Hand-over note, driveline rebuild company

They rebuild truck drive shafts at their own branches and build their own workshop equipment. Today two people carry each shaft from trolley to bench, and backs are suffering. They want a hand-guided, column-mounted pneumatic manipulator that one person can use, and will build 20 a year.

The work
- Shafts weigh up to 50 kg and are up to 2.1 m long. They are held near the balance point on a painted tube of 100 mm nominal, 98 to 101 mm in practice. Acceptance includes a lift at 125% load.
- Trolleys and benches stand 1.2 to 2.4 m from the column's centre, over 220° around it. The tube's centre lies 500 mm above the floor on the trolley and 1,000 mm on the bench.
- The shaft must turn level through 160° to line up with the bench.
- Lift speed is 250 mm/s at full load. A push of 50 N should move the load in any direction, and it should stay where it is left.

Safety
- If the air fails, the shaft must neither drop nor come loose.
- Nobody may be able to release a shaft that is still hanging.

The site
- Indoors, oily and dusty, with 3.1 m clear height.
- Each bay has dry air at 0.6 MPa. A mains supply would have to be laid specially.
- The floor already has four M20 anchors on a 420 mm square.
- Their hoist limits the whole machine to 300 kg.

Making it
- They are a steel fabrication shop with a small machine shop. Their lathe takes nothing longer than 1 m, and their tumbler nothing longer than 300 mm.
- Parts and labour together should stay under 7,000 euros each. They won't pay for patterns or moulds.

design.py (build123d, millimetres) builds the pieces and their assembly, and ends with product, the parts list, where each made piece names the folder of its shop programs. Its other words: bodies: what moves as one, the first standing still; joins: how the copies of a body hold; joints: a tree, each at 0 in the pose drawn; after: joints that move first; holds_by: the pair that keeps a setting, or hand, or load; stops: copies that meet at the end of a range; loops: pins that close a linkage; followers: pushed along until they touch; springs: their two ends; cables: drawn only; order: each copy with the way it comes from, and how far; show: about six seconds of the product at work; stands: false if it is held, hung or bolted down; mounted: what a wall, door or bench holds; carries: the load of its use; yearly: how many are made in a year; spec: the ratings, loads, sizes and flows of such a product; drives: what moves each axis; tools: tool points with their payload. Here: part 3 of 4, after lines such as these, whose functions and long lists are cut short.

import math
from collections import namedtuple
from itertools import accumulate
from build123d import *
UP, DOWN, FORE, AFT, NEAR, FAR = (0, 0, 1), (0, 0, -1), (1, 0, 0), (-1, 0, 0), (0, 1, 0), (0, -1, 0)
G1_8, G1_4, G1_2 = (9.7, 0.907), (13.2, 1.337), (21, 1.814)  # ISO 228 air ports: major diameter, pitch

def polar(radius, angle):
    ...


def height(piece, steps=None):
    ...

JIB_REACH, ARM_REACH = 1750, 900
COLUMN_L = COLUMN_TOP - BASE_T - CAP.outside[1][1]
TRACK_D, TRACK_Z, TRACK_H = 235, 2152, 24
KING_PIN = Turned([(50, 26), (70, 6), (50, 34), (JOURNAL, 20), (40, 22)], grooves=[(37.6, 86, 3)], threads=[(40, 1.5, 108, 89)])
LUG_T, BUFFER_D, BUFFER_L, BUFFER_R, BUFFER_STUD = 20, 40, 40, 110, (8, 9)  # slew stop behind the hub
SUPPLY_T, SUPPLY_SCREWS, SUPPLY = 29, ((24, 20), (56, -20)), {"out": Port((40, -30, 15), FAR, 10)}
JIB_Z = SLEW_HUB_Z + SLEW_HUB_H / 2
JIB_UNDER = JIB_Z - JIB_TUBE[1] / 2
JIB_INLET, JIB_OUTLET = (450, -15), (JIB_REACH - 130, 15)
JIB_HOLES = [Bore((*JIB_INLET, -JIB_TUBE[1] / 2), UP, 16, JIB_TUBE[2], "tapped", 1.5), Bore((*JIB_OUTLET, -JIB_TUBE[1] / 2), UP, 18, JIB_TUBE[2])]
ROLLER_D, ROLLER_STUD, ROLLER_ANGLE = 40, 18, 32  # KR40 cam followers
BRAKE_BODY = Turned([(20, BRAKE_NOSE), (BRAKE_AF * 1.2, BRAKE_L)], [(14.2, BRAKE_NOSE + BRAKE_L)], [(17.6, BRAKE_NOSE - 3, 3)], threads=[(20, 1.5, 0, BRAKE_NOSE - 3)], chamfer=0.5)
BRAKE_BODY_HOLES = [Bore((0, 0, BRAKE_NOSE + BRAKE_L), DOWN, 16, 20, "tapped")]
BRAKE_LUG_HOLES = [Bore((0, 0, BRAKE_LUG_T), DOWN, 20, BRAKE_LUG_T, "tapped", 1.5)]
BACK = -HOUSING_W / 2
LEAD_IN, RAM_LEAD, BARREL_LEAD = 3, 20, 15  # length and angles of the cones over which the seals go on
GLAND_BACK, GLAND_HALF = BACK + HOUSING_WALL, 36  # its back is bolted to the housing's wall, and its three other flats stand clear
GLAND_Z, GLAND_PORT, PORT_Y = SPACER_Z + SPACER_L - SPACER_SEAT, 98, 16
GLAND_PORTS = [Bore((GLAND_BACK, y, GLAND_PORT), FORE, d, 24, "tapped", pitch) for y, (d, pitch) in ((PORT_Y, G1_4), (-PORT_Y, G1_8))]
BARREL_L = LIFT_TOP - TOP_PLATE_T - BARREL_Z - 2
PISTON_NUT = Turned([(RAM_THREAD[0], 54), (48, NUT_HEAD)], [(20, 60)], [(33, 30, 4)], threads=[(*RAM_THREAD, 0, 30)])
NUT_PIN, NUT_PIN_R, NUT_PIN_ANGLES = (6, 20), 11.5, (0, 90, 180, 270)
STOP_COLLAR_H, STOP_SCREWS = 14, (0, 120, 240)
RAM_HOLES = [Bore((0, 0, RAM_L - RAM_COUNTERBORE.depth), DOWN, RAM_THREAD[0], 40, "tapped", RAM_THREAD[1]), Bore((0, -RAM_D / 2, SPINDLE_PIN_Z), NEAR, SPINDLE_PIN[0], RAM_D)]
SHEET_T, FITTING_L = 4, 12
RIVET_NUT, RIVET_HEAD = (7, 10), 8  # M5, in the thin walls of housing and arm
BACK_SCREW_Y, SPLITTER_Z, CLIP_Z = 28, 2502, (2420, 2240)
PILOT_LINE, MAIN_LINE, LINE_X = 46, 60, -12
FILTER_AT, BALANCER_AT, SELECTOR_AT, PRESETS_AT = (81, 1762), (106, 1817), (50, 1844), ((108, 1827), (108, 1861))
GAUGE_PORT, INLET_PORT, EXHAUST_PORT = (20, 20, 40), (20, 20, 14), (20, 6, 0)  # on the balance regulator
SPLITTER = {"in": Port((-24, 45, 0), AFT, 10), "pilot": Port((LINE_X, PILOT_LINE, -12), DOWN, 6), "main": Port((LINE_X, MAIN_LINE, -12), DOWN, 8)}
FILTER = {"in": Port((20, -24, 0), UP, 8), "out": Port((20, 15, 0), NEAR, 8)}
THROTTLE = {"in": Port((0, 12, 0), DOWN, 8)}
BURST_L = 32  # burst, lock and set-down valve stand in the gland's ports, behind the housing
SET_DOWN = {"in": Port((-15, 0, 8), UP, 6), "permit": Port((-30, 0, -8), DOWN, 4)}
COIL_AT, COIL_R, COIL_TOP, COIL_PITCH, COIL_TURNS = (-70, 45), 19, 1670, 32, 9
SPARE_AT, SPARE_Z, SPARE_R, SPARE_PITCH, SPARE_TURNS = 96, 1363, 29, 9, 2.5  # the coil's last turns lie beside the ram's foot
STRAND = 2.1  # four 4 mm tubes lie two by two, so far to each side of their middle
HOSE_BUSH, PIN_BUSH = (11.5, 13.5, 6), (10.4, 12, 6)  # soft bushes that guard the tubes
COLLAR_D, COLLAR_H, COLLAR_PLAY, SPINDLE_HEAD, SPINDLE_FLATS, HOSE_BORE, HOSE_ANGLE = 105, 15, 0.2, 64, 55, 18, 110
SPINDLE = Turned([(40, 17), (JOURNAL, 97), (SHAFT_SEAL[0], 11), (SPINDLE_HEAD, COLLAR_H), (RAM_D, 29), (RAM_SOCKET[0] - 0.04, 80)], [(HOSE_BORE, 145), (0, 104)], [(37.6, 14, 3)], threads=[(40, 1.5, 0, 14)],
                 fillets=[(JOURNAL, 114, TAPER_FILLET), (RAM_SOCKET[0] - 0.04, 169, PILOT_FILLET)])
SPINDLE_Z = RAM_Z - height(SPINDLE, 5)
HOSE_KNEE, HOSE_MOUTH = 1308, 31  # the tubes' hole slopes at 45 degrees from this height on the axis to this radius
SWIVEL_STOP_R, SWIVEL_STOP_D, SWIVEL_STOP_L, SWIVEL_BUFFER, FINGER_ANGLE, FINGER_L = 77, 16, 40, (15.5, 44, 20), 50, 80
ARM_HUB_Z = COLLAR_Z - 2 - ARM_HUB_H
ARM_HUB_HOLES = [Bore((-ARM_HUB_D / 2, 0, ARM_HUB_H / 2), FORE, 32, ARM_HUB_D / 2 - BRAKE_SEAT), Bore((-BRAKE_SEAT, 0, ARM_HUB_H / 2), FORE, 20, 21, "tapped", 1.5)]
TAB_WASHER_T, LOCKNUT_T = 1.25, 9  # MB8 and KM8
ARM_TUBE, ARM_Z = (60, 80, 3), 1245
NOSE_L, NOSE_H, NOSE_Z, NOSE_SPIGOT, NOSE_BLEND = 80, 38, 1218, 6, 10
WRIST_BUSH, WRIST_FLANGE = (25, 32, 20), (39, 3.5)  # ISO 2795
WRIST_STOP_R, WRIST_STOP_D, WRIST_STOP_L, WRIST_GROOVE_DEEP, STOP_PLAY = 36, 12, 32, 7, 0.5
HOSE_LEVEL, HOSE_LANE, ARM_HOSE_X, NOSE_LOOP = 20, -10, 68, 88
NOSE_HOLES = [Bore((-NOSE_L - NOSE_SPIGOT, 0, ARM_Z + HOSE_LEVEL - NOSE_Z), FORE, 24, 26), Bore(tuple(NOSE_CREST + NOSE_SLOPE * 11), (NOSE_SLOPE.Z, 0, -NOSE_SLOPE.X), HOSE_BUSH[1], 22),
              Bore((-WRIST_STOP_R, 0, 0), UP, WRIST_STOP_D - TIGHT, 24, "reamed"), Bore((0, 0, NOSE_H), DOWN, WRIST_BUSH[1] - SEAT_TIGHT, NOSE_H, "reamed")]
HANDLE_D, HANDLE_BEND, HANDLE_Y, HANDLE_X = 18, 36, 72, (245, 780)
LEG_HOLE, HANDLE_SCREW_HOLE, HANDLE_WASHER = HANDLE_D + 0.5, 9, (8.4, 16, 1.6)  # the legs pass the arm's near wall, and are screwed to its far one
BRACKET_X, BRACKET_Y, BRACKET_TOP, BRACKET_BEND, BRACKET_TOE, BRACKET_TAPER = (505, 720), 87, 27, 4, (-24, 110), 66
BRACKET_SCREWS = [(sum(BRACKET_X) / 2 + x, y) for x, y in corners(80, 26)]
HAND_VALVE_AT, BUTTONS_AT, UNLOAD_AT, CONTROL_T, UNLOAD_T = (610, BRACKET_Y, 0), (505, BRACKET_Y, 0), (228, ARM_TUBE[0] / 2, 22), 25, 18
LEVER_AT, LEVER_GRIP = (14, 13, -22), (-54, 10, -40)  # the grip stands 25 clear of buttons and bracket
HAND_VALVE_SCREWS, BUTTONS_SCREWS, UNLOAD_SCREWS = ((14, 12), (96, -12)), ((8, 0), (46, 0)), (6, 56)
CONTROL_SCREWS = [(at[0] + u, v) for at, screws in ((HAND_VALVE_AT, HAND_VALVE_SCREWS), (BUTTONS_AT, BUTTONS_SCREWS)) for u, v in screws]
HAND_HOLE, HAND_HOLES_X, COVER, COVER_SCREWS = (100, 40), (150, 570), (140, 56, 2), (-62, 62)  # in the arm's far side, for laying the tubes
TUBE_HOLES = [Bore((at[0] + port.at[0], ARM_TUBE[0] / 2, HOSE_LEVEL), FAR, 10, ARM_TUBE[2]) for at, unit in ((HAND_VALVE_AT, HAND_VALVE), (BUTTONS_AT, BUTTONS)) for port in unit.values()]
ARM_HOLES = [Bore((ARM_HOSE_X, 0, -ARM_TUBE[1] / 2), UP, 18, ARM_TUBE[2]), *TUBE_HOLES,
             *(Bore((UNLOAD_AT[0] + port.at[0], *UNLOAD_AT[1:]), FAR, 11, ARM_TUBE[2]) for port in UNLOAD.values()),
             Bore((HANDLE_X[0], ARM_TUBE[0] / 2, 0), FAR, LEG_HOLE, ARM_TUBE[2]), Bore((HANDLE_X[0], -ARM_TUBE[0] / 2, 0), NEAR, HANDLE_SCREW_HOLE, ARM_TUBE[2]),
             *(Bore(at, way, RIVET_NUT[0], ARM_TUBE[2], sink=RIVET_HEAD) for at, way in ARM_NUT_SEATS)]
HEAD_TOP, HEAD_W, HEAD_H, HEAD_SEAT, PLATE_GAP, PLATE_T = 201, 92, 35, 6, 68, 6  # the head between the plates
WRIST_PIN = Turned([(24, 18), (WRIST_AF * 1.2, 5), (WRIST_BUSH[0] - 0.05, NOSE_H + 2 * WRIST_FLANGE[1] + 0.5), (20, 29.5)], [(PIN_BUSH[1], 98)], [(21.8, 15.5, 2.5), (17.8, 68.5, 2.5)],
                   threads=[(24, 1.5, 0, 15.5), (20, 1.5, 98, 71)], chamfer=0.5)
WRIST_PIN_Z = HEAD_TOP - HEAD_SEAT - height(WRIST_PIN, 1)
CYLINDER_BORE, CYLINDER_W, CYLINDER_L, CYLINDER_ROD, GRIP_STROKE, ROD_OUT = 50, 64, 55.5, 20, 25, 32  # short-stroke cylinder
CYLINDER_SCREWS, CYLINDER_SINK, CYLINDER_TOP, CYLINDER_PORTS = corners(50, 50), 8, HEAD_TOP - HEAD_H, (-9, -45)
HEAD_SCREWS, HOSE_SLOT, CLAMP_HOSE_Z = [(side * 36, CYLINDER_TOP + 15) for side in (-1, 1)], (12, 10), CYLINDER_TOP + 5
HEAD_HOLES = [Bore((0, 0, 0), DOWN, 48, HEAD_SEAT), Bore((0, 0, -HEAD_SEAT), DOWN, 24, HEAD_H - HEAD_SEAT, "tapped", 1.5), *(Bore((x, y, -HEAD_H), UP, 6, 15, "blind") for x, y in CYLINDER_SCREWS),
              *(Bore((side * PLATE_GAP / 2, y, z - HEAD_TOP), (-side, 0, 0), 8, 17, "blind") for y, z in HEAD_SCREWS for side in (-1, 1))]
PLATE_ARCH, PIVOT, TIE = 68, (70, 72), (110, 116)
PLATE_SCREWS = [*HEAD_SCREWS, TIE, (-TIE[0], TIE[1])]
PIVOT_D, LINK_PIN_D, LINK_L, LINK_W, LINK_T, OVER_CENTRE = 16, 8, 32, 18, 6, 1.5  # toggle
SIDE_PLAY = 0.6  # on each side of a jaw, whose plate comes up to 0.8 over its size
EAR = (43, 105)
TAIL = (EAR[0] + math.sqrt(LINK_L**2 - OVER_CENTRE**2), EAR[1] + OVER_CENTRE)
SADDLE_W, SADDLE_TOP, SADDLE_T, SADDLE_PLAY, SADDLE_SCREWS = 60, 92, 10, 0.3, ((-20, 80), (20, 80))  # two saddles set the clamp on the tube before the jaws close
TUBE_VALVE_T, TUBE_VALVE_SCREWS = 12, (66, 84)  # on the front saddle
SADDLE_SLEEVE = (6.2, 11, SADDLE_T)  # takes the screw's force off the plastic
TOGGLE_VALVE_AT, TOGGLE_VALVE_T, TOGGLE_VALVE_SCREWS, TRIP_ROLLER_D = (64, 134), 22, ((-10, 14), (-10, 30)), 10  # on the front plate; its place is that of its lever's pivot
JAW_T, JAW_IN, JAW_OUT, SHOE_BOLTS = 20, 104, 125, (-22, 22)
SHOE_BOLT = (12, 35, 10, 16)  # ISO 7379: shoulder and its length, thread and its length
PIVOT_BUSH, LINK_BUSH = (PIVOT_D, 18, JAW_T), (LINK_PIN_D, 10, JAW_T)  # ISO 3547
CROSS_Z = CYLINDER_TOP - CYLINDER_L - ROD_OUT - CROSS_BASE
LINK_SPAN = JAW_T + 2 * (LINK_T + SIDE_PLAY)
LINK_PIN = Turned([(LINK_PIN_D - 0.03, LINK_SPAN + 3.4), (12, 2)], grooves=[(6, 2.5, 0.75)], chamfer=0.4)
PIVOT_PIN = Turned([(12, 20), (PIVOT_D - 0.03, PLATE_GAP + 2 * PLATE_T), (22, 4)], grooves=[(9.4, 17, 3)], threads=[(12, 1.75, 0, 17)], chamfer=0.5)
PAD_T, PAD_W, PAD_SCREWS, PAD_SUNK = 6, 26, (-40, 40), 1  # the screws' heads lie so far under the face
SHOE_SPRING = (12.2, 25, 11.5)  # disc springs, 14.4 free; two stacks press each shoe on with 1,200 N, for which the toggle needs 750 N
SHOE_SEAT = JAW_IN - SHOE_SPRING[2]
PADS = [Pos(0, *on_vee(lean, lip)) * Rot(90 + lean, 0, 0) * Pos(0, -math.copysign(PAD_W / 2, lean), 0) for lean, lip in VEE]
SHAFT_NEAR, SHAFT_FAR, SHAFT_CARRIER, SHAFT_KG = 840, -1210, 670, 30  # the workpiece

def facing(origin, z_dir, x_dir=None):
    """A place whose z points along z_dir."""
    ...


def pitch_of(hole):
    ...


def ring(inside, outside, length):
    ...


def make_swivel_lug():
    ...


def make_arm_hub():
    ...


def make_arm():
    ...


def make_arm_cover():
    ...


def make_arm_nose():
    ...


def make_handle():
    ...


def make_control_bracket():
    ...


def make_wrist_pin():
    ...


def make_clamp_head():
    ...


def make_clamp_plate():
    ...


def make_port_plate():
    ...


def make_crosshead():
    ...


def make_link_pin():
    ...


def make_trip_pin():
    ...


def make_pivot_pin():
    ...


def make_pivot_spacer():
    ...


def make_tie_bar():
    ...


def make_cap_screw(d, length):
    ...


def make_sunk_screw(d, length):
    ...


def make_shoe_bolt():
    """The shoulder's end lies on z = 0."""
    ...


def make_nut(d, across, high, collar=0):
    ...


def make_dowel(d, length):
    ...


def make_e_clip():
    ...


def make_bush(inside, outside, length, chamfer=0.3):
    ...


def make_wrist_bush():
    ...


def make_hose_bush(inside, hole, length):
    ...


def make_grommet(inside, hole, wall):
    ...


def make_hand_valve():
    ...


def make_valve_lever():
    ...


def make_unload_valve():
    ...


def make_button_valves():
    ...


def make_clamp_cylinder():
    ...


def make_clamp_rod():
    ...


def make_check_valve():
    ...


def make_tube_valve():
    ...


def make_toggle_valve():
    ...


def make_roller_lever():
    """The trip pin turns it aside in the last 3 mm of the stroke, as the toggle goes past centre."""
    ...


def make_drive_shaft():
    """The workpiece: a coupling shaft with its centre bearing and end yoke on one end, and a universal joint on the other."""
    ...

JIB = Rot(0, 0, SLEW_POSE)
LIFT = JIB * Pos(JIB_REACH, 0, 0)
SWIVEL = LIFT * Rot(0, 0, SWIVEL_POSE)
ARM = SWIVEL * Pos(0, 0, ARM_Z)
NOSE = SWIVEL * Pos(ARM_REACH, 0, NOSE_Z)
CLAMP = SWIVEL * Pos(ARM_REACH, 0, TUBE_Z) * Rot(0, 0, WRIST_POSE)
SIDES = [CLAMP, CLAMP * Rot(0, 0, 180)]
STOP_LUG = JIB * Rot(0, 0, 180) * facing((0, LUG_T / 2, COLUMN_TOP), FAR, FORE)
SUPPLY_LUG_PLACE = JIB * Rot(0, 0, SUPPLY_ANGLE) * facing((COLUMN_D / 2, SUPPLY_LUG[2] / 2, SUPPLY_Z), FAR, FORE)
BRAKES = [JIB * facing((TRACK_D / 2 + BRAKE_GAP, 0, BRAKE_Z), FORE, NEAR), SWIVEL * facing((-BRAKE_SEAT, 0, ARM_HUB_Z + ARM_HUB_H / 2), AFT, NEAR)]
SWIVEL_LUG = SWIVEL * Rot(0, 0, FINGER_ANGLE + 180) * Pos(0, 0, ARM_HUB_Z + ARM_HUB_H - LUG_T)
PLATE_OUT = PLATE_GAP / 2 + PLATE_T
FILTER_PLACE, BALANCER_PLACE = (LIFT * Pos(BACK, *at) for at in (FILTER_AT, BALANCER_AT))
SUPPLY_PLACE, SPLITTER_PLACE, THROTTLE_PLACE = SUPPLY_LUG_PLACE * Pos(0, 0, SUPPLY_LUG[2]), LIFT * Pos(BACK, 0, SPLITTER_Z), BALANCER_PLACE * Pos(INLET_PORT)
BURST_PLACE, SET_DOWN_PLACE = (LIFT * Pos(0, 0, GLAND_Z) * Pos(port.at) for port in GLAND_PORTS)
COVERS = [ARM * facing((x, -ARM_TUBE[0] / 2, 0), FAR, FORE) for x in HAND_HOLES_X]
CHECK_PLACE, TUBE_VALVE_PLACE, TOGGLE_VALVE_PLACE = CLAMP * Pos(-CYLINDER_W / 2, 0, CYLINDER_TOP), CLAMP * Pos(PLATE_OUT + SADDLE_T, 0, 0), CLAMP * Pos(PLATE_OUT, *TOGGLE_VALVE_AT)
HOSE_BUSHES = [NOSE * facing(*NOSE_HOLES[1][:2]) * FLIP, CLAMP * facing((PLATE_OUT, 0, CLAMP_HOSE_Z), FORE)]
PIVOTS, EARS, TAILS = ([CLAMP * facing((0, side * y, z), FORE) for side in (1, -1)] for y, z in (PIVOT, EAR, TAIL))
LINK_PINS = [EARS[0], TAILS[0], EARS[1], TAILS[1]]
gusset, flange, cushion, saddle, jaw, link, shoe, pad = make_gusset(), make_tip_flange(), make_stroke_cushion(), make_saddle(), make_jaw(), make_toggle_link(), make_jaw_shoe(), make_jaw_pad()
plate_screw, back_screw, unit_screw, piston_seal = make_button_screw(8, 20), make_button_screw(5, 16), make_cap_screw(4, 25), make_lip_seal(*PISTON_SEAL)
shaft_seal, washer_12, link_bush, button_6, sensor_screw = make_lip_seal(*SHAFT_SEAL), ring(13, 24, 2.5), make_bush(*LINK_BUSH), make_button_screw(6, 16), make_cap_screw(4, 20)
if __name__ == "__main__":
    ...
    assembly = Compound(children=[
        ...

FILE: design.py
        SWIVEL * Pos(0, 0, ARM_HUB_Z) * make_arm_hub(),  # Arm hub-1
        SWIVEL_LUG * make_swivel_lug(),  # Swivel lug-1
        SWIVEL_LUG * Pos(SWIVEL_STOP_R, 0, 0) * make_dowel(SWIVEL_STOP_D, SWIVEL_STOP_L),  # Swivel stop pin-1
        SWIVEL_LUG * Pos(SWIVEL_STOP_R, 0, LUG_T) * ring(*SWIVEL_BUFFER),  # Swivel buffer-1
        ARM * make_arm(),  # Arm-1
        NOSE * make_arm_nose(),  # Arm nose-1
        *[NOSE * facing((0, 0, z), way) * Pos(0, 0, WRIST_FLANGE[1] - WRIST_BUSH[2]) * make_wrist_bush() for z, way in ((NOSE_H, UP), (0, DOWN))],  # Wrist bush
        NOSE * Pos(-WRIST_STOP_R, 0, NOSE_HOLES[2].depth - WRIST_STOP_L) * make_dowel(WRIST_STOP_D, WRIST_STOP_L),  # Wrist stop pin-1
        ARM * Pos(ARM_HOLES[0].at) * make_grommet(12, ARM_HOLES[0].d, ARM_TUBE[2]),  # Arm grommet-1
        *[ARM * facing(hole.at, hole.along) * make_grommet(6.5, hole.d, ARM_TUBE[2]) for hole in TUBE_HOLES],  # Side grommet
        *[place * make_arm_cover() for place in COVERS],  # Arm cover
        *[place * Pos(x, 0, COVER[2]) * back_screw for place in COVERS for x in COVER_SCREWS],  # Cover screw
        ARM * make_handle(),  # Handle-1
        *[ARM * facing((x, -ARM_TUBE[0] / 2, 0), FAR) * ring(*HANDLE_WASHER) for x in HANDLE_X],  # Handle washer
        *[ARM * facing((x, -ARM_TUBE[0] / 2 - HANDLE_WASHER[2], 0), FAR) * plate_screw for x in HANDLE_X],  # Handle screw
        ARM * make_control_bracket(),  # Control bracket-1
        *[ARM * facing((x, y, -ARM_TUBE[1] / 2 - SHEET_T), DOWN) * back_screw for x, y in BRACKET_SCREWS],  # Bracket screw
        ARM * Pos(HAND_VALVE_AT) * make_hand_valve(),  # Hand valve-1
        ARM * Pos(HAND_VALVE_AT) * Pos(LEVER_AT) * make_valve_lever(),  # Valve lever-1
        ARM * Pos(BUTTONS_AT) * make_button_valves(),  # Button valves-1
        ARM * Pos(UNLOAD_AT) * make_unload_valve(),  # Unload valve-1
        *[ARM * Pos(UNLOAD_AT) * facing((x, UNLOAD_T - 4, 0), NEAR) * make_cap_screw(5, 25) for x in UNLOAD_SCREWS],  # Unload screw
        *[ARM * facing((x, BRACKET_Y + CONTROL_T - SHEET_T, z), NEAR) * unit_screw for x, z in CONTROL_SCREWS],  # Control screw

        CLAMP * Pos(0, 0, HEAD_TOP) * make_clamp_head(),  # Clamp head-1
        CLAMP * Pos(0, 0, WRIST_PIN_Z) * make_wrist_pin(),  # Wrist pin-1
        NOSE * Pos(0, 0, NOSE_H + WRIST_FLANGE[1]) * ring(21, 37, 3),  # Wrist washer-1
        NOSE * Pos(0, 0, NOSE_H + WRIST_FLANGE[1] + 3) * make_nut(20, 30, 18, 6),  # Wrist nut-1
        CLAMP * Pos(0, 0, CYLINDER_TOP) * make_clamp_cylinder(),  # Clamp cylinder-1
        CLAMP * Pos(0, 0, CYLINDER_TOP) * make_clamp_rod(),  # Clamp rod-1
        *[CLAMP * facing((x, y, CYLINDER_TOP - CYLINDER_L + CYLINDER_SINK), DOWN) * make_cap_screw(6, 60) for x, y in CYLINDER_SCREWS],  # Cylinder screw
        CHECK_PLACE * make_check_valve(),  # Check valve-1
        CLAMP * Pos(0, 0, CROSS_Z) * make_crosshead(),  # Crosshead-1
        CLAMP * facing((0, 0, CROSS_Z), DOWN) * make_sunk_screw(10, 25),  # Crosshead screw-1
        SIDES[0] * facing((PLATE_GAP / 2, 0, 0), FORE, NEAR) * make_clamp_plate(),  # Clamp plate-1
        SIDES[1] * facing((PLATE_GAP / 2, 0, 0), FORE, NEAR) * make_port_plate(),  # Port plate-1
        *[side * facing((PLATE_OUT, 0, 0), FORE, NEAR) * saddle for side in SIDES],  # Saddle
        *[side * facing((PLATE_OUT, y, z), FORE) * ring(*SADDLE_SLEEVE) for side in SIDES for y, z in SADDLE_SCREWS],  # Saddle sleeve
        *[side * facing((PLATE_OUT + SADDLE_T, y, z), FORE) * button_6 for side in SIDES for y, z in SADDLE_SCREWS],  # Saddle screw
        TUBE_VALVE_PLACE * make_tube_valve(),  # Tube valve-1
        TOGGLE_VALVE_PLACE * make_toggle_valve(),  # Toggle valve-1
        TOGGLE_VALVE_PLACE * make_roller_lever(),  # Roller lever-1
        *[TUBE_VALVE_PLACE * facing((TUBE_VALVE_T, 0, z), FORE) * sensor_screw for z in TUBE_VALVE_SCREWS],  # Sensor screw
        *[TOGGLE_VALVE_PLACE * facing((TOGGLE_VALVE_T - 8, y, z), FORE) * sensor_screw for y, z in TOGGLE_VALVE_SCREWS],  # Sensor screw
        *[side * facing((PLATE_OUT, y, z), FORE) * plate_screw for side in SIDES for y, z in PLATE_SCREWS],  # Plate screw
        *[side * facing((-PLATE_GAP / 2, *TIE), FORE) * make_tie_bar() for side in SIDES],  # Tie bar
        *[side * facing((-JAW_T / 2, 0, 0), FORE, NEAR) * jaw for side in SIDES],  # Jaw
        *[place * Pos(0, 0, -JAW_T / 2) * make_bush(*PIVOT_BUSH) for place in PIVOTS],  # Pivot bush
        *[place * Pos(0, 0, PLATE_OUT - height(PIVOT_PIN, 2)) * make_pivot_pin() for place in PIVOTS],  # Pivot pin
        *[place * Pos(0, 0, z) * make_pivot_spacer() for z in (JAW_T / 2 + SIDE_PLAY, -PLATE_GAP / 2) for place in PIVOTS],  # Pivot spacer
        *[place * Pos(0, 0, -PLATE_OUT - 2.5) * washer_12 for place in PIVOTS],  # Pivot washer
        *[place * facing((0, 0, -PLATE_OUT - 2.5), DOWN) * make_nut(12, 18, 10.8, 3.6) for place in PIVOTS],  # Pivot nut
        *[place * Pos(0, 0, -JAW_T / 2) * link_bush for place in LINK_PINS],  # Link bush
        *[CLAMP * facing((x, side * EAR[0], EAR[1]), FORE, (0, side * (TAIL[0] - EAR[0]), OVER_CENTRE)) * link for x in (LINK_SPAN / 2 - LINK_T, -LINK_SPAN / 2) for side in (1, -1)],  # Toggle link
        LINK_PINS[0] * Pos(0, 0, LINK_SPAN / 2 - height(LINK_PIN, 1)) * make_trip_pin(),  # Trip pin-1
        *[place * Pos(0, 0, LINK_SPAN / 2 - height(LINK_PIN, 1)) * make_link_pin() for place in LINK_PINS[1:]],  # Link pin
        *[place * Pos(0, 0, LINK_SPAN / 2 - height(LINK_PIN, 1) + LINK_PIN.grooves[0][1]) * Rot(0, 0, 180) * make_e_clip() for place in LINK_PINS],  # Link clip
        *[side * shoe for side in SIDES],  # Jaw shoe
        *[side * place * pad for side in SIDES for place in PADS],  # Jaw pad
        *[side * place * Pos(x, 0, PAD_T - PAD_SUNK) * make_sunk_screw(4, 12) for side in SIDES for place in PADS for x in PAD_SCREWS],  # Pad screw
        *[side * facing((0, SHOE_SEAT, z), NEAR) * ring(*SHOE_SPRING) for side in SIDES for z in SHOE_BOLTS],  # Shoe spring
        *[side * facing((0, SHOE_SEAT, z), NEAR) * make_shoe_bolt() for side in SIDES for z in SHOE_BOLTS],  # Shoe bolt
        *[place * make_hose_bush(*HOSE_BUSH) for place in HOSE_BUSHES],  # Hose bush
        CLAMP * Pos(0, 0, WRIST_PIN_Z + height(WRIST_PIN)) * make_hose_bush(*PIN_BUSH),  # Pin bush-1
        CLAMP * make_drive_shaft(),  # Drive shaft-1
    ])


# ================================================================ Product
S235, S355, C45, ALLOY, FREE_CUTTING, ALUMINIUM, ACETAL = "mild steel S235", "structural steel S355", "steel C45", "alloy steel 42CrMo4", "free-cutting steel 11SMnPb30", "aluminium 6061-T6", "acetal (POM)"
CREAM, ORANGE, BLACK, BLACKENED, ZINC = "#d6c794 paint", "#e2500f paint", "#161616 paint", "blackened steel", "zinc steel"
TEAL, DARK_HOSE, RUBBER, VALVE_GREY, VALVE_BLACK = "#3f8f9b plastic", "#17332f rubber", "black rubber", "#8fa3b3 paint", "#1b1b1d plastic"


def thread(male, d, pitch, start, end):
    return {"male": male, "d": d, "pitch": pitch, "from": list(start), "to": list(end)}


def made(material, finish, piece=None, holes=()):
    threads = [thread(True, d, pitch, (0, 0, start), (0, 0, end)) for d, pitch, start, end in (piece.threads if piece else ())]
    threads += [thread(False, hole.d, pitch_of(hole), hole.at, Vector(hole.at) + Vector(hole.along) * hole.depth) for hole in holes if hole.kind in ("tapped", "blind")]
    return {"material": material, "finish": finish, **({"threads": threads} if threads else {})}


def bought(name, material, finish, grams, *threads):
    return {"bought": name, "material": material, "finish": finish, "grams": grams, **({"threads": list(threads)} if threads else {})}


MADE = {
    "Base plate": made(S235, CREAM), "Column": made(S235, CREAM), "Gusset": made(S235, CREAM), "Column cap": made(S235, CREAM), "Stop lug": made(S355, CREAM),
    "King pin": made(S355, "steel", KING_PIN), "Track ring": made(ALLOY, BLACK),
    "Slew hub": made(S355, ORANGE), "Bearing retainer": made(ALUMINIUM, ORANGE), "Hub lid": made(S235, ORANGE), "Jib": made(S235, ORANGE, None, JIB_HOLES), "Leg": made(S235, ORANGE),
    "Roller plate": made(S235, ORANGE), "Brake lug": made(S235, ORANGE, None, BRAKE_LUG_HOLES), "Tip flange": made(S235, ORANGE),
    "Brake body": made(FREE_CUTTING, BLACKENED, BRAKE_BODY, BRAKE_BODY_HOLES), "Brake pad": made("phenolic laminate", "brown plastic"), "Brake spring": made("spring steel", "steel"),
    "Lift housing": made(S235, ORANGE), "Top plate": made(S235, ORANGE), "Foot flange": made(S235, ORANGE), "Lower guide": made(ALUMINIUM, ORANGE),
    "Guide spacer": made(ALUMINIUM, "aluminium"), "Gland": made(ALUMINIUM, "aluminium", None, GLAND_PORTS),
    "Stroke cushion": made("rubber NBR", RUBBER), "Key bar": made(ALLOY, "steel"), "Key flange": made(S355, ORANGE), "Valve plate": made(S235, BLACK),
    "Ram": made("hardened shaft steel", "chrome", None, RAM_HOLES), "Piston": made(ALUMINIUM, "aluminium"), "Piston nut": made("phosphor bronze", "bronze", PISTON_NUT),
    "Stop collar": made(C45, BLACKENED), "Spindle": made(ALLOY, "steel", SPINDLE), "Swivel collar": made(S355, BLACKENED), "Seal sleeve": made(C45, "steel"), "Brake drum": made(C45, "steel"),
    "Arm hub": made(S355, ORANGE, None, ARM_HUB_HOLES), "Arm": made(S235, ORANGE), "Arm nose": made(S235, ORANGE),
    "Handle": made("aluminium 6061-T4", "#2a1214 paint"), "Control bracket": made(S235, BLACK),
    "Wrist pin": made(ALLOY, "steel", WRIST_PIN), "Clamp head": made("aluminium 7075-T6", BLACK, None, HEAD_HOLES), "Clamp plate": made(S235, BLACK), "Tie bar": made(FREE_CUTTING, BLACKENED),
    "Crosshead": made(ALLOY, BLACKENED), "Toggle link": made(S355, BLACKENED), "Link pin": made(ALLOY, "steel"), "Pivot pin": made(ALLOY, ZINC, PIVOT_PIN),
    "Pivot spacer": made(FREE_CUTTING, BLACKENED), "Jaw": made(ALLOY, BLACK), "Jaw shoe": made(ALUMINIUM, BLACK),
    "Jaw pad": made(ACETAL, "#7a1c1c plastic"), "Saddle": made(ACETAL, VALVE_BLACK), "Port plate": made(S235, BLACK), "Trip pin": made(ALLOY, "steel"),
    "Stop horn": made(S235, ORANGE), "Supply lug": made(S235, CREAM), "Swivel lug": made(S235, ORANGE), "Arm cover": made(S235, ORANGE),
}
STANDARD = {
    "Levelling screw": "ISO4026 M16x20", "Retainer screw": "ISO10642 M6x20", "Lid screw": "ISO4017 M6x16", "Brake screw": "ISO4026 M16x25", "Brake nut": "ISO4035 M16",
    "Flange dowel": "ISO2338 8x16", "Flange bolt": "ISO4017 M12x45", "Flange washer": "ISO7089 M12", "Flange nut": "ISO7040 M12",
    "Guide screw": "ISO4762 M6x25", "Barrel O-ring": "ORING 66x2.5", "Piston O-ring": "ORING 49.5x2.5", "Key screw": "ISO7380 M6x16", "Stop screw": "ISO4026 M6x10",
    "Valve plate screw": "ISO7380 M6x16", "Front unit screw": "ISO4762 M4x40", "Rear unit screw": "ISO4762 M4x25", "Splitter screw": "ISO4762 M5x35", "Clip screw": "ISO7380 M5x16",
    "Collar screw": "ISO4026 M6x25", "Handle screw": "ISO7380 M8x20", "Handle washer": "ISO7089 M8", "Bracket screw": "ISO7380 M5x16", "Cover screw": "ISO7380 M5x16", "Unload screw": "ISO4762 M5x25", "Supply screw": "ISO4762 M5x35",
    "Control screw": "ISO4762 M4x25", "Wrist washer": "ISO7089 M20", "Wrist nut": "ISO10511 M20x1.5", "Cylinder screw": "ISO4762 M6x60", "Crosshead screw": "ISO10642 M10x25",
    "Plate screw": "ISO7380 M8x20", "Pivot washer": "ISO7089 M12", "Pivot nut": "ISO7040 M12", "Link clip": "DIN6799 6",
    "Saddle screw": "ISO7380 M6x16", "Sensor screw": "ISO4762 M4x20", "Pad screw": "ISO10642 M4x12",
}
ORIGIN = (0, 0, 0)
SLEW_UNIT, TAPER_UNIT, ROLLER_UNIT = "spherical roller bearing 22208 E, 40 x 80 x 23", "tapered roller bearing 32008 X, 40 x 68 x 19", "cam follower KR40 PP"
CYLINDER_UNIT, HAND_UNIT = f"short-stroke air cylinder, {CYLINDER_BORE} bore, {GRIP_STROKE} stroke, 1 MPa", "lever hand valve 3/2, normally shut, spring return, 1 MPa, 4 mm push-in"
TOGGLE_UNIT = "roller-lever valve 3/2, normally shut, spring return, 4 mm push-in"
UNITS = {
    "Slew buffer": bought(f"polyurethane buffer {BUFFER_D} x {BUFFER_L}, 80 Shore A, with M8 stud", "TPU", RUBBER, 80, thread(True, 8, 1.25, ORIGIN, (0, 0, -BUFFER_STUD[1]))),
    "Slew bearing inner": bought(SLEW_UNIT, "bearing steel 100Cr6", "steel", 300), "Slew bearing outer": bought(SLEW_UNIT, "bearing steel 100Cr6", "steel", 230),
    "Swivel bearing cone": bought(TAPER_UNIT, "bearing steel 100Cr6", "steel", 180), "Swivel bearing cup": bought(TAPER_UNIT, "bearing steel 100Cr6", "steel", 90),
    "Disc spring stack": bought("24 disc springs DIN 2093 A14, stacked in pairs, 22.8 free", "spring steel", BLACKENED, 17),
    "Tab washer": bought("tab washer MB8, DIN 5406", "steel DC01", "steel", 12),  # one tab is bent into a slot of the nut; drawn flat
    "Locknut": bought("locknut KM8, DIN 981, M40 x 1.5", C45, BLACKENED, 85, thread(False, 40, 1.5, ORIGIN, (0, 0, LOCKNUT_T))),
    "Shaft seal": bought("shaft seal 50 x 68 x 8, DIN 3760, NBR", "rubber NBR", RUBBER, 20),
    "Swivel stop pin": bought("hardened dowel pin 16 m6 x 40, ISO 8734", "bearing steel 100Cr6", "steel", 62), "Wrist stop pin": bought("hardened dowel pin 12 m6 x 32, ISO 8734", "bearing steel 100Cr6", "steel", 28),
    "Swivel buffer": bought("hollow polyurethane buffer 44 x 15.5 x 20, 90 Shore A", "TPU", RUBBER, 32),
    "Spindle pin": bought("spring pin 8 x 50, ISO 8752", "spring steel", "steel", 11), "Piston pin": bought("spring pin 6 x 20, ISO 8752", "spring steel", "steel", 3),
    "Rivet nut": bought("thin-head rivet nut M5", "cold-heading steel C10C", ZINC, 2, thread(False, 5, 0.8, (0, 0, -4), (0, 0, -RIVET_NUT[1]))),
    "Shoe bolt": bought("shoulder screw 12 x 35, M10, ISO 7379", ALLOY, BLACKENED, 55, thread(True, SHOE_BOLT[2], 1.5, ORIGIN, (0, 0, -SHOE_BOLT[3]))),
    "Shoe spring": bought("9 disc springs DIN 2093 B25, stacked in series, 14.4 free", "spring steel", BLACKENED, 24),
    "Saddle sleeve": bought("knurled compression limiter for M6, 6.2 x 11 x 10", FREE_CUTTING, BLACKENED, 3),
    "Grease nipple": bought("grease nipple M6, DIN 71412", FREE_CUTTING, ZINC, 3, thread(True, 6, 1, ORIGIN, (0, 0, -5))),
    "Roller stud": bought(ROLLER_UNIT, "bearing steel 100Cr6", "steel", 140, thread(True, ROLLER_STUD, 1.5, (0, 0, 36), (0, 0, 17))),
    "Track roller": bought(ROLLER_UNIT, "bearing steel 100Cr6", "steel", 110),
    "Roller washer": bought("washer 19 x 34 x 3, DIN 125", S235, ZINC, 15),
    "Roller nut": bought("hexagon nut M18 x 1.5, DIN 934", C45, ZINC, 44, thread(False, ROLLER_STUD, 1.5, ORIGIN, (0, 0, 15))),
    "Supply valve": bought("lockable 3/2 shut-off and exhaust valve, G1/2 to 10 mm push-in", ALUMINIUM, VALVE_GREY, 220, thread(False, *G1_2, (40, 30, 15), (40, 16, 15))),
    "Hose gland": bought("cable gland M16 x 1.5, grips 5 to 10 mm", "PA6", VALVE_BLACK, 7, thread(True, 16, 1.5, ORIGIN, (0, 0, -8))),
    "Jib grommet": bought("grommet 11 x 18 for a 5 mm wall", "rubber EPDM", RUBBER, 2), "Arm grommet": bought("grommet 12 x 18 for a 3 mm wall", "rubber EPDM", RUBBER, 2),
    "Side grommet": bought("grommet 6.5 x 10 for a 3 mm wall", "rubber EPDM", RUBBER, 1),
    "Hose bush": bought("push-in grommet bush 11.5 x 13.5", "TPE", RUBBER, 1), "Pin bush": bought("push-in grommet bush 10.4 x 12", "TPE", RUBBER, 1),
    "Barrel": bought(f"honed cylinder tube 70 H8 x 72.5, cut to {BARREL_L}, one mouth chamfered at {BARREL_LEAD} degrees", "stainless steel 304", "stainless steel", 1720),
    "Ball bush": bought("linear ball bearing KH5070, 50 x 62 x 70", "bearing steel 100Cr6", "steel", 250),
    "Wiper": bought("rod wiper seal 50 x 58 x 6, NBR", "rubber NBR", RUBBER, 4), "Rod seal": bought("pneumatic U-cup rod seal 50 x 60 x 7, NBR", "rubber NBR", RUBBER, 6),
    "Piston seal": bought("pneumatic U-cup piston seal 70 x 60 x 7, NBR", "rubber NBR", RUBBER, 7),
    "Guide band": {**bought("split piston guide ring 70 x 66.9 x 8, PTFE", "PTFE", "brown plastic", 7), "flexible": True},
    "Silencer": bought("flat sintered silencer G1/8", "sintered bronze", "brass", 7, thread(True, *G1_8, ORIGIN, (0, 0, -6))),
    "Supply splitter": bought("push-in distributor block, 10 to 8 and 6 mm", "PBT-GF30", VALVE_BLACK, 70),
    "Tube clip": bought("double tube clamp for 6 and 8 mm", "PP", VALVE_BLACK, 7),
    "Filter regulator": bought("filter regulator with mist separator, G1/8, 0.6 MPa, with push-in fittings", "aluminium A380", "#4f7c86 paint", 200, thread(False, *G1_8, ORIGIN, (10, 0, 0))),
    "Pilot manifold": bought("banjo distributor G1/8 to three 4 mm tubes", "brass C360", "nickel", 60, thread(True, *G1_8, (11, 0, 0), (SHEET_T, 0, 0))),
    "Balance regulator": bought("air-piloted precision relieving regulator, 0.01 to 0.8 MPa, with ported exhaust and push-in fittings", "aluminium A380", VALVE_GREY, 340,
                                *(thread(False, *size, at, Vector(at) + Vector(way) * depth) for size, at, way, depth in ((G1_8, GAUGE_PORT, FAR, 10), (G1_4, INLET_PORT, FAR, 9), (G1_8, EXHAUST_PORT, UP, 7)))),
    "Inlet throttle": bought("banjo needle throttle G1/4 to 8 mm push-in, with locknut, set to 160 l/min", "brass C360", "nickel", 40, thread(True, *G1_4, ORIGIN, (0, -7, 0))),
    "Exhaust throttle": bought("exhaust throttle and silencer G1/8, with locknut, set to 160 l/min", "brass C360", "brass", 15, thread(True, *G1_8, ORIGIN, (0, 0, -5.5))),
    "Burst valve": bought("hose-burst valve G1/4, shuts when over 230 l/min leave the cylinder", "brass C360", "nickel", 55, thread(True, *G1_4, ORIGIN, (8, 0, 0)), thread(False, *G1_4, (-BURST_L, 0, 0), (10 - BURST_L, 0, 0))),
    "Set-down valve": bought("pressure-sensing 3/2 threshold valve G1/8, adjustable, passes air only under 0.25 MPa, 6 and 4 mm push-in", "brass C360", "nickel", 90, thread(True, *G1_8, ORIGIN, (7, 0, 0))),
    "Pressure gauge": bought("pressure gauge 32 mm, 1 MPa, on a G1/8 elbow", "brass C360", "#6b6444 paint", 80, thread(True, *G1_8, ORIGIN, (0, -7, 0))),
    "Preset regulator": bought("miniature relieving pressure regulator, 0.1 to 0.7 MPa, 4 mm push-in", "PBT-GF30", VALVE_BLACK, 70),
    "Selector valve": bought("air-piloted 3/2 selector valve, 4 mm push-in", "aluminium A380", VALVE_GREY, 110),

    "Lock valve": bought("air-piloted lock valve G1/4 with manual release, shuts both ways when its pilot is vented", "brass C360", "nickel", 130, thread(True, *G1_4, ORIGIN, (8, 0, 0))),
    "Hand valve": bought(HAND_UNIT, "aluminium A380", "#9a9ea3 paint", 300), "Valve lever": bought(HAND_UNIT, "PA6-GF30", VALVE_BLACK, 50),
    "Button valves": bought("pair of shrouded 3/2 push-button valves on one feed, normally shut, spring return, 4 mm push-in", "PBT-GF30", VALVE_BLACK, 150),
    "Unload valve": bought("shrouded push-button valve 3/2, normally open, spring return, 4 mm push-in", "PBT-GF30", "#2a1214 plastic", 50),
    "Tube valve": bought("miniature plunger valve 3/2, normally shut, spring return, 4 mm push-in", ALUMINIUM, BLACK, 35),
    "Toggle valve": bought(TOGGLE_UNIT, ALUMINIUM, VALVE_GREY, 55), "Roller lever": bought(TOGGLE_UNIT, "steel DC01", BLACKENED, 10),
    "Wrist bush": bought("flanged sintered bronze bush 25 x 32 x 20, ISO 2795", "sintered bronze", "bronze", 52),
    "Pivot bush": bought("wrapped plain bush 16 x 18 x 20, ISO 3547", "phosphor bronze", "bronze", 9), "Link bush": bought("wrapped plain bush 8 x 10 x 20, ISO 3547", "phosphor bronze", "bronze", 4),
    "Clamp cylinder": bought(CYLINDER_UNIT, ALUMINIUM, "aluminium", 370, *(thread(False, *G1_8, (-CYLINDER_W / 2, 0, z), (6.5 - CYLINDER_W / 2, 0, z)) for z in CYLINDER_PORTS)),
    "Clamp rod": bought(CYLINDER_UNIT, C45, "chrome", 170, thread(False, 10, 1.5, (0, 0, -CYLINDER_L - ROD_OUT), (0, 0, 16 - CYLINDER_L - ROD_OUT))),
    "Check valve": bought("double pilot-operated check valve on G1/8 banjo bolts with sealing rings, 4 mm push-in", ALUMINIUM, BLACK, 110, *(thread(True, *G1_8, (5.5, 0, z), (0, 0, z)) for z in CYLINDER_PORTS)),
    "Drive shaft": {**bought("truck drive shaft with centre bearing, 100 mm tube", S355, "#141414 paint", 1000 * SHAFT_KG), "prop": True},
}


def of(name, *numbers):
    return [f"{name}-{k}" for k in numbers or (1,)]


def every(name, count):
    return of(name, *range(1, count + 1))


def ones(*names):
    return [f"{name}-1" for name in names]


def point(place, *at):
    return [round(v, 3) for v in (place * Pos(*at)).position]


def heading(place, way):
    return [round(v, 6) for v in (place * Pos(way)).position - place.position]


def put(copies, way=None, travel=60, place=JIB):
    return {"put": copies, **({"from": heading(place, way), "travel": travel} if way else {})}


def group(name, steps, *way_in):
    """Built on the bench, then put in as one."""
    return [{"group": name, "steps": steps}, put(["@" + name], *way_in)]


def brake(k):
    spring = ones("Brake spring", "Disc spring stack")[k - 1]
    return [put([copy], UP, 70, BRAKES[k - 1]) for copy in (f"Brake body-{k}", f"Brake pad-{k}", spring, f"Brake screw-{k}", f"Brake nut-{k}")]


def brake_copies(k):
    return [step["put"][0] for step in brake(k)]


def shoe_copies(k):
    return of("Jaw shoe", k) + [copy for name in ("Jaw pad", "Shoe bolt") for copy in of(name, 2 * k - 1, 2 * k)] + of("Pad screw", *range(4 * k - 3, 4 * k + 1))


def fit_shoe(k):
    """The shoes come last: they are changed for another size of shaft."""
    side, pair = SIDES[k - 1], (2 * k - 1, 2 * k)
    lined = [step for n, pad in zip(pair, PADS) for step in (put(of("Jaw pad", n), UP, 15, side * pad), put(of("Pad screw", 2 * n - 1, 2 * n), UP, 20, side * pad))]
    return [*group(f"shoe {k}", [put(of("Jaw shoe", k)), *lined, put(of("Shoe spring", *pair), NEAR, 20, side)], FORE, 140, side), put(of("Shoe bolt", *pair), NEAR, 60, side)]


def link_pins(k):
    return ones("Trip pin", "Link pin") if k == 1 else of("Link pin", 2, 3)


def toggle(k):
    side = SIDES[k - 1]
    jaw = [put(of("Jaw", k)), put(of("Pivot bush", k) + of("Link bush", 2 * k), FORE, 30, CLAMP)]
    return [*group(f"jaw {k}", jaw, NEAR, 120, side), put(of("Toggle link", k), FORE, 40, CLAMP), put(of("Toggle link", k + 2), AFT, 40, CLAMP), put(link_pins(k), FORE, 60, CLAMP), put(of("Link clip", 2 * k - 1, 2 * k), UP, 20, CLAMP)]


HOUSING_NUTS, ARM_NUTS = every("Rivet nut", 4), of("Rivet nut", *range(5, 15))
JIB_STEPS = [
    put(ones("Slew hub")), put(ones("Jib"), FORE), put(ones("Tip flange"), FORE), put(ones("Leg"), DOWN), put(of("Stop horn", 1), NEAR), put(of("Stop horn", 2), FAR),
    *group("roller plate", [put(ones("Roller plate")), put(ones("Brake lug"), DOWN)], DOWN),
    put(every("Flange dowel", 2), FORE), put(ones("Hose gland", "Jib grommet"), DOWN, 20), put(ones("Slew bearing inner", "Slew bearing outer"), DOWN, 70),
    *group("retainer", [put(ones("Bearing retainer")), put(ones("Shaft seal"), UP)], DOWN), put(every("Retainer screw", 4), DOWN),
    *(put(of("Roller stud", k) + of("Track roller", k), DOWN) for k in (1, 2)), put(every("Roller washer", 2), UP), put(every("Roller nut", 2), UP),
]
# The guides go on over the ram's lead-in at its top, and the barrel over the piston by its own.
CARTRIDGE_STEPS = [
    put(ones("Ram")), put(ones("Spindle"), DOWN, 100), put(ones("Spindle pin"), NEAR),
    *group("lower guide", [put(ones("Lower guide")), put(ones("Ball bush"), UP, 90), put(ones("Wiper"), DOWN, 20)], UP, 1150), put(ones("Guide spacer"), UP, 1050),
    *group("gland", [put(ones("Gland")), put(ones("Rod seal"), DOWN, 100), put(of("Ball bush", 2), DOWN, 90), put(ones("Barrel O-ring"), UP, 20), put(ones("Stroke cushion"), UP, 20)], UP, 800),
    put(ones("Stop collar"), UP), *(put(of("Stop screw", k), (*polar(1, a), 0), 20) for k, a in enumerate(STOP_SCREWS, 1)),
    *group("piston", [put(ones("Piston")), put(ones("Piston O-ring"), DOWN, 20), put(ones("Piston seal"), DOWN, 40), put(of("Piston seal", 2), UP, 20), put(of("Stroke cushion", 2), UP, 20)], UP),
    put(ones("Piston nut"), UP, 70), *(put(of("Piston pin", k), (*polar(1, a), 0), 30) for k, a in enumerate(NUT_PIN_ANGLES, 1)), put(ones("Guide band"), UP, 40), put(ones("Barrel"), UP, 700),
]
BALANCER_STEPS = [put(ones("Balance regulator")), put(ones("Inlet throttle"), NEAR, 20), put(ones("Pressure gauge"), NEAR, 20), put(ones("Exhaust throttle"), DOWN, 20)]
VALVE_STEPS = [
    put(ones("Valve plate")), put(ones("Filter regulator"), FORE), *group("balancer", BALANCER_STEPS, FORE), put(every("Front unit screw", 4), FORE),
    put(ones("Pilot manifold", "Selector valve") + every("Preset regulator", 2), AFT), put(every("Rear unit screw", 6), AFT),
]
LIFT_STEPS = [
    put(ones("Lift housing")), put(ones("Foot flange"), DOWN), put(ones("Top plate"), UP), put(of("Tip flange", 2), AFT), put(HOUSING_NUTS, AFT, 20),
    *group("cartridge", CARTRIDGE_STEPS, DOWN, 1300), put(every("Guide screw", 4), DOWN, 40), *group("valves", VALVE_STEPS, AFT, 120), put(every("Valve plate screw", 4), AFT, 30),
    *group("key", [put(ones("Key bar")), put(ones("Key flange"), UP, 20)], UP, 820), put(every("Key screw", 6) + ones("Silencer"), UP, 30),
    put(ones("Burst valve"), AFT, 30), put(ones("Set-down valve"), AFT, 30), put(ones("Lock valve"), AFT, 30),
    put(ones("Supply splitter") + every("Tube clip", 2), AFT, 30), put(every("Splitter screw", 2) + every("Clip screw", 2), AFT, 50),
]
CONTROL_STEPS = [put(ones("Control bracket")), put(ones("Hand valve", "Valve lever"), NEAR, 40, ARM), put(ones("Button valves"), NEAR, 40, ARM), put(every("Control screw", 4), NEAR, 40, ARM)]
ARM_STEPS = [
    put(ones("Arm hub")), put(ones("Arm"), FORE, 40, ARM), put(ones("Arm nose"), FORE, 40, ARM), put(ones("Swivel lug"), FORE, 30, SWIVEL_LUG), put(ones("Brake drum"), UP, 100),
    *(step for k, way in ((1, UP), (2, DOWN)) for step in (put(of("Swivel bearing cone", k) + of("Swivel bearing cup", k), way), put(of("Shaft seal", k + 1), way, 30), put(of("Wrist bush", k), way, 40))),
    put(ones("Swivel stop pin"), UP, 30), put(ones("Swivel buffer"), UP, 30), put(ones("Wrist stop pin", "Arm grommet") + ARM_NUTS[:4], DOWN, 40),
    put(every("Side grommet", 6) + ARM_NUTS[4:6], NEAR, 20, ARM), put(ARM_NUTS[6:], FAR, 20, ARM), put(ones("Unload valve"), NEAR, 30, ARM), put(every("Unload screw", 2), NEAR, 40, ARM),
    put(ones("Handle"), NEAR, 80, ARM), put(every("Handle washer", 2), FAR, 20, ARM), put(every("Handle screw", 2), FAR, 40, ARM), *group("controls", CONTROL_STEPS, NEAR, 130, ARM), put(every("Bracket screw", 4), DOWN, 30),
]
CLAMP_STEPS = [
    put(ones("Clamp head")), put(ones("Wrist pin"), UP, 40), put(ones("Clamp cylinder", "Clamp rod"), DOWN, 30), put(every("Cylinder screw", 4), DOWN, 100),
    *group("crosshead", [put(ones("Crosshead")), put(of("Link bush", 1, 3), FORE, 50, CLAMP)], DOWN, 60), put(ones("Crosshead screw"), DOWN, 40), *toggle(1), *toggle(2),
    put(ones("Port plate"), AFT, 40, CLAMP), put(every("Tie bar", 2), UP, 100), put(of("Plate screw", 5, 6, 7, 8), AFT, 40, CLAMP),
    put(of("Pivot spacer", 3), NEAR, 100, CLAMP), put(of("Pivot spacer", 4), FAR, 100, CLAMP), put(of("Pivot spacer", 1, 2), FORE, 50, CLAMP),
    put(ones("Clamp plate"), FORE, 40, CLAMP), put(every("Plate screw", 4), FORE, 40, CLAMP), put(every("Pivot pin", 2), FORE, 100, CLAMP),
    put(every("Pivot washer", 2), AFT, 30, CLAMP), put(every("Pivot nut", 2), AFT, 30, CLAMP), put(ones("Check valve"), AFT, 30, CLAMP),
    *(step for k, side in enumerate(SIDES, 1) for step in (put(of("Saddle", k), FORE, 20, side), put(of("Saddle sleeve", 2 * k - 1, 2 * k), FORE, 20, side), put(of("Saddle screw", 2 * k - 1, 2 * k), FORE, 30, side))),
    put(ones("Tube valve"), FORE, 20, CLAMP), put(ones("Toggle valve", "Roller lever"), FORE, 30, CLAMP), put(every("Sensor screw", 4), FORE, 30, CLAMP),
]
ORDER = [
    put(ones("Base plate")), put(ones("Column"), UP), put(every("Gusset", 4), UP, COLUMN_L), put(ones("Track ring"), UP, 470), put(ones("Supply lug"), FORE, 30, SUPPLY_LUG_PLACE),
    *group("cap", [put(ones("Column cap")), put(ones("King pin"), UP, 40), put(ones("Stop lug"), UP, 20)], UP, 40),
    put(every("Levelling screw", 4), UP, 40), put(of("Slew buffer", 1), UP, 20, STOP_LUG), put(of("Slew buffer", 2), DOWN, 20, STOP_LUG),
    *group("jib", JIB_STEPS, UP, 560), put(ones("Tab washer"), UP, 100), put(ones("Locknut"), UP, 100), put(ones("Hub lid"), UP, 20), put(every("Lid screw", 4) + ones("Grease nipple"), UP, 30), *brake(1),
    *group("lift", LIFT_STEPS, FORE), put(every("Flange washer", 4), FORE, 20), put(every("Flange bolt", 4), FORE), put(of("Flange washer", 5, 6, 7, 8), AFT, 30), put(every("Flange nut", 4), AFT, 30),
    put(ones("Swivel collar"), DOWN, 150), put(of("Collar screw", 1), FORE, 40), put(of("Collar screw", 2), AFT, 40), *group("arm", ARM_STEPS, DOWN, 150), put(ones("Seal sleeve"), DOWN, 40), put(of("Tab washer", 2), DOWN, 30), put(of("Locknut", 2), DOWN, 30), *brake(2),
    *group("clamp", CLAMP_STEPS, DOWN, 100), put(ones("Wrist washer"), UP, 40), put(ones("Wrist nut"), UP, 40),
    *(put(of("Hose bush", k), UP, 15, place) for k, place in enumerate(HOSE_BUSHES, 1)), put(ones("Pin bush"), UP, 15),
    put(ones("Supply valve"), UP, 30, SUPPLY_PLACE), put(every("Supply screw", 2), UP, 40, SUPPLY_PLACE),
    put(every("Arm cover", 2), FAR, 20, ARM), put(every("Cover screw", 4), FAR, 30, ARM),  # once the tubes are laid
    put(ones("Drive shaft"), DOWN, 200), *fit_shoe(1), *fit_shoe(2),
]


def mouth(body, place, port):
    return body, point(place, Vector(port.at) + Vector(port.along) * FITTING_L)


def via(body, place, *points):
    return [(body, point(place, *at)) for at in points]


def bends(d, *knots, bend=None):
    """A tube's way: straight from knot to knot, and round each knot on a radius of just over three diameters, or of bend."""
    spots, bend = [Vector(at) for _, at in knots], bend or 3 * d + 1
    ways = [(b - a).normalized() for a, b in zip(spots, spots[1:])]
    through = [(knots[0][0], spots[0], ways[0])]
    for (body, _), spot, before, after in zip(knots[1:], spots[1:], ways, ways[1:]):
        reach = bend * math.tan(math.radians(before.get_angle(after)) / 2)
        through += [(body, spot - before * reach, before), (body, spot + after * reach, after)]
    through.append((knots[-1][0], spots[-1], ways[-1]))
    return [[body, [round(v, 3) for v in at], [round(v, 4) for v in way]] for k, (body, at, way) in enumerate(through) if not k or (at - through[k - 1][1]).length > 0.5]


def hose(d, *knots, finish=TEAL):
    return {"d": d, "finish": finish, "through": bends(d, *knots)}


def loop_behind(depth, start, end):
    """A 4 mm pilot tube between two fittings behind the valve plate."""
    turns = [("jib", point(place, -depth, *port.at[1:])) for place, port in (start, end)]
    return hose(4, mouth("jib", *start), *turns, mouth("jib", *end))


def helix(body, place, radius, pitch, quarters):
    """Turns about the z of place, downward, with a point at each quarter."""
    return [[body, point(place, *polar(radius, 90 * k), -k * pitch / 4), heading(place, Vector(*polar(radius, 90 * k + 90), -pitch / 2 / math.pi).normalized())] for k in quarters]


def lane(side, up):
    """In the arm the four tubes lie over one another, clear of the handle's legs."""
    return HOSE_LANE, HOSE_LEVEL + 2 * up - side


def branch(side, up, at, port):
    """From a tube's lane in the arm, through the wall, to a control's fitting."""
    x, y, z = Vector(at) + Vector(port.at)
    outside = [(x, 12, HOSE_LEVEL), (x, 44, HOSE_LEVEL), (x, 70, z)] if y > BRACKET_Y else []
    return [*via("arm", ARM, (x, *lane(side, up)), *outside), mouth("arm", ARM * Pos(at), port)]


def coiled(side, up, place, port, drop, *control):
    """One of the four bonded tubes of the recoil hose, which takes up the lift's stroke: from a valve on the lift into the spindle, down it, and along the arm to a control."""
    side, up = side * STRAND, up * STRAND
    coil, radius, half, entry = LIFT * Pos(*COIL_AT, COIL_TOP - up), COIL_R + side, 2 * COIL_TURNS, LIFT * Rot(0, 0, HOSE_ANGLE)
    head = [mouth("jib", place, port), *via("jib", place, Vector(port.at) + Vector(DOWN) * drop), *via("jib", coil, (radius, -24 - up, 34), (radius, -24 - up, 6), (radius, 0, 0))]
    turns = helix("jib", coil, radius, COIL_PITCH, range(half)) + helix("ram", coil, radius, COIL_PITCH, range(half, 2 * half + 1))
    spare_r, spare_y, run_out = SPARE_R + up, SPARE_TURNS * SPARE_PITCH - side, 17 - up
    between = [turns[-1][:2], *via("ram", coil, (radius, run_out, -COIL_PITCH * (COIL_TURNS + run_out / math.tau / radius))), *via("ram", entry, (80 - up, spare_y, SPARE_Z - spare_r), (SPARE_AT, spare_y, SPARE_Z - spare_r))]
    spare = helix("ram", entry * facing((SPARE_AT, spare_y, SPARE_Z), FAR, DOWN), spare_r, -SPARE_PITCH, range(round(4 * SPARE_TURNS)))
    top, knee, under = SPARE_Z + spare_r, HOSE_KNEE + up * math.sqrt(2), SPINDLE_Z - 22 + up
    tail = [*via("ram", entry, (SPARE_AT, -side, top), (top - knee, -side, top), (-up, -side, knee - up), (-up, -side, SPINDLE_Z + 90)),
            *via("arm", SWIVEL, (up, side, SPINDLE_Z + 30), (up, side, under), (ARM_HOSE_X - up, side, under)),
            *via("arm", ARM, (ARM_HOSE_X - up, side, lane(side, up)[1]), (ARM_HOSE_X + 70, *lane(side, up))), *branch(side, up, *control)]
    return {"d": 4, "finish": TEAL, "through": bends(4, *head)[:-1] + turns + bends(4, *between)[1:-1] + spare + bends(4, *tail)}


def to_the_clamp(side, up, at, port, *end):
    """From a control along the arm, out of the nose's slope, and down the wrist pin; the upper two leave the head at its front, the lower two at its rear."""
    side, up = side * STRAND, up * STRAND
    level, hole = NOSE_HOLES[0].at[2], NOSE_HOLES[1]
    slope = [(hole.at[0] + (z - hole.at[2]) * hole.along[0] / hole.along[2] - up * math.tan(math.pi / 8), side, z + up) for z in (level, NOSE_LOOP)]
    return hose(4, *branch(side, up, at, port)[::-1], *via("arm", ARM, (HANDLE_X[1] - 80, *lane(side, up)), (HANDLE_X[1] - 30, side, lane(side, up)[1])), *via("arm", NOSE, (-NOSE_L - 30, side, level + up), *slope, (up, side, NOSE_LOOP + up)),
                *via("clamp", CLAMP, (up, side, CLAMP_HOSE_Z)), *end)


def to_the_check(side, port):
    return [*via("clamp", CLAMP, (-84, side * STRAND, CLAMP_HOSE_Z), (-84, port.at[1], CYLINDER_TOP + port.at[2])), mouth("clamp", CHECK_PLACE, port)]


def slewed(angle):
    """The jib's angle, with that of the two idlers which roll round the track."""
    return {"slew": angle, **{f"roller {k}": angle * TRACK_D / ROLLER_D for k in (1, 2)}}


def shod(travel):
    """Both shoes on their springs."""
    return {f"shoe {k}": travel for k in (1, 2)}


# Air: one rail, dry shop air at 0.6 MPa and some 160 l/min while lifting; there is nothing electric. Valves and their circuit
#   Supply: shut-off valve on the column, 10 mm hose through the jib to the splitter; from there 8 mm to the filter regulator, and 6 mm to the set-down valve.
#     The pilot manifold on the filter regulator feeds the two presets, and the buttons through the coil.
#   Lift: filter regulator, inlet throttle, balance regulator, lock valve, burst valve, gland, under the piston; the top chamber breathes through the silencer.
#   RUN: the lock valve's pilot comes from the feed through this sprung button, so the lift moves only while it is held. Letting it go, losing the supply, or a break in either tube traps the air and holds the height.
#   Balance: the selector pilots the balance regulator from the empty preset (0.20 MPa), or from the loaded one, which is set for the shaft in hand (0.46 MPa for 50 kg).
#     No button gives the loaded pressure. Its signal passes the tube valve (a tube lies in the saddle), the toggle valve (the toggle is past centre) and UNLOAD (not pressed).
#   GRIP: shuts the jaws through the check valve, which traps the air when the button is let go.
#   Setting down takes two hands: one holds UNLOAD and the other, 280 away, RUN, and the shaft sinks onto its stand for as long as both are held.
#     With RUN let go, the lock valve keeps the low pressure under the piston, and the sprung lever gets its air.
#     The lift's lower stop counts as a stand; the shaft's tube is then 370 above the floor.
CABLES = [
    {"d": 10, "finish": DARK_HOSE, "through": bends(10, mouth("frame", SUPPLY_PLACE, SUPPLY["out"]), *via("frame", SUPPLY_PLACE, (SUPPLY["out"].at[0], -520, SUPPLY["out"].at[2])), *via("frame", JIB, (-60, -270, 150), (JIB_INLET[0], -110, 200)),
                                                    *via("jib", JIB, (JIB_INLET[0], -50, 1000), (*JIB_INLET, 2000), (*JIB_INLET, JIB_UNDER - 300)), bend=150)[:-1]
     + bends(10, *via("jib", JIB, (*JIB_INLET, JIB_UNDER - 300), (*JIB_INLET, JIB_Z), (*JIB_OUTLET, JIB_Z), (*JIB_OUTLET, JIB_UNDER - 35)),
             *via("jib", LIFT, (JIB_OUTLET[0] - JIB_REACH, SPLITTER["in"].at[1], SPLITTER_Z)), mouth("jib", SPLITTER_PLACE, SPLITTER["in"]))},
    hose(8, mouth("jib", SPLITTER_PLACE, SPLITTER["main"]), *via("jib", LIFT, (BACK + LINE_X, MAIN_LINE, 2120), (BACK + 20, FILTER_AT[0] + FILTER["in"].at[1], 2000)), mouth("jib", FILTER_PLACE, FILTER["in"])),
    hose(6, mouth("jib", SPLITTER_PLACE, SPLITTER["pilot"]), *via("jib", LIFT, (BACK + LINE_X, PILOT_LINE, 2100), (GLAND_BACK + SET_DOWN["in"].at[0], -PORT_Y, 2000)), mouth("jib", SET_DOWN_PLACE, SET_DOWN["in"]), finish="#7fa3b0 plastic"),
    hose(8, mouth("jib", FILTER_PLACE, FILTER["out"]), *via("jib", LIFT, (BACK + 20, BALANCER_AT[0] + INLET_PORT[1] + THROTTLE["in"].at[1], FILTER_AT[1])), mouth("jib", THROTTLE_PLACE, THROTTLE["in"])),
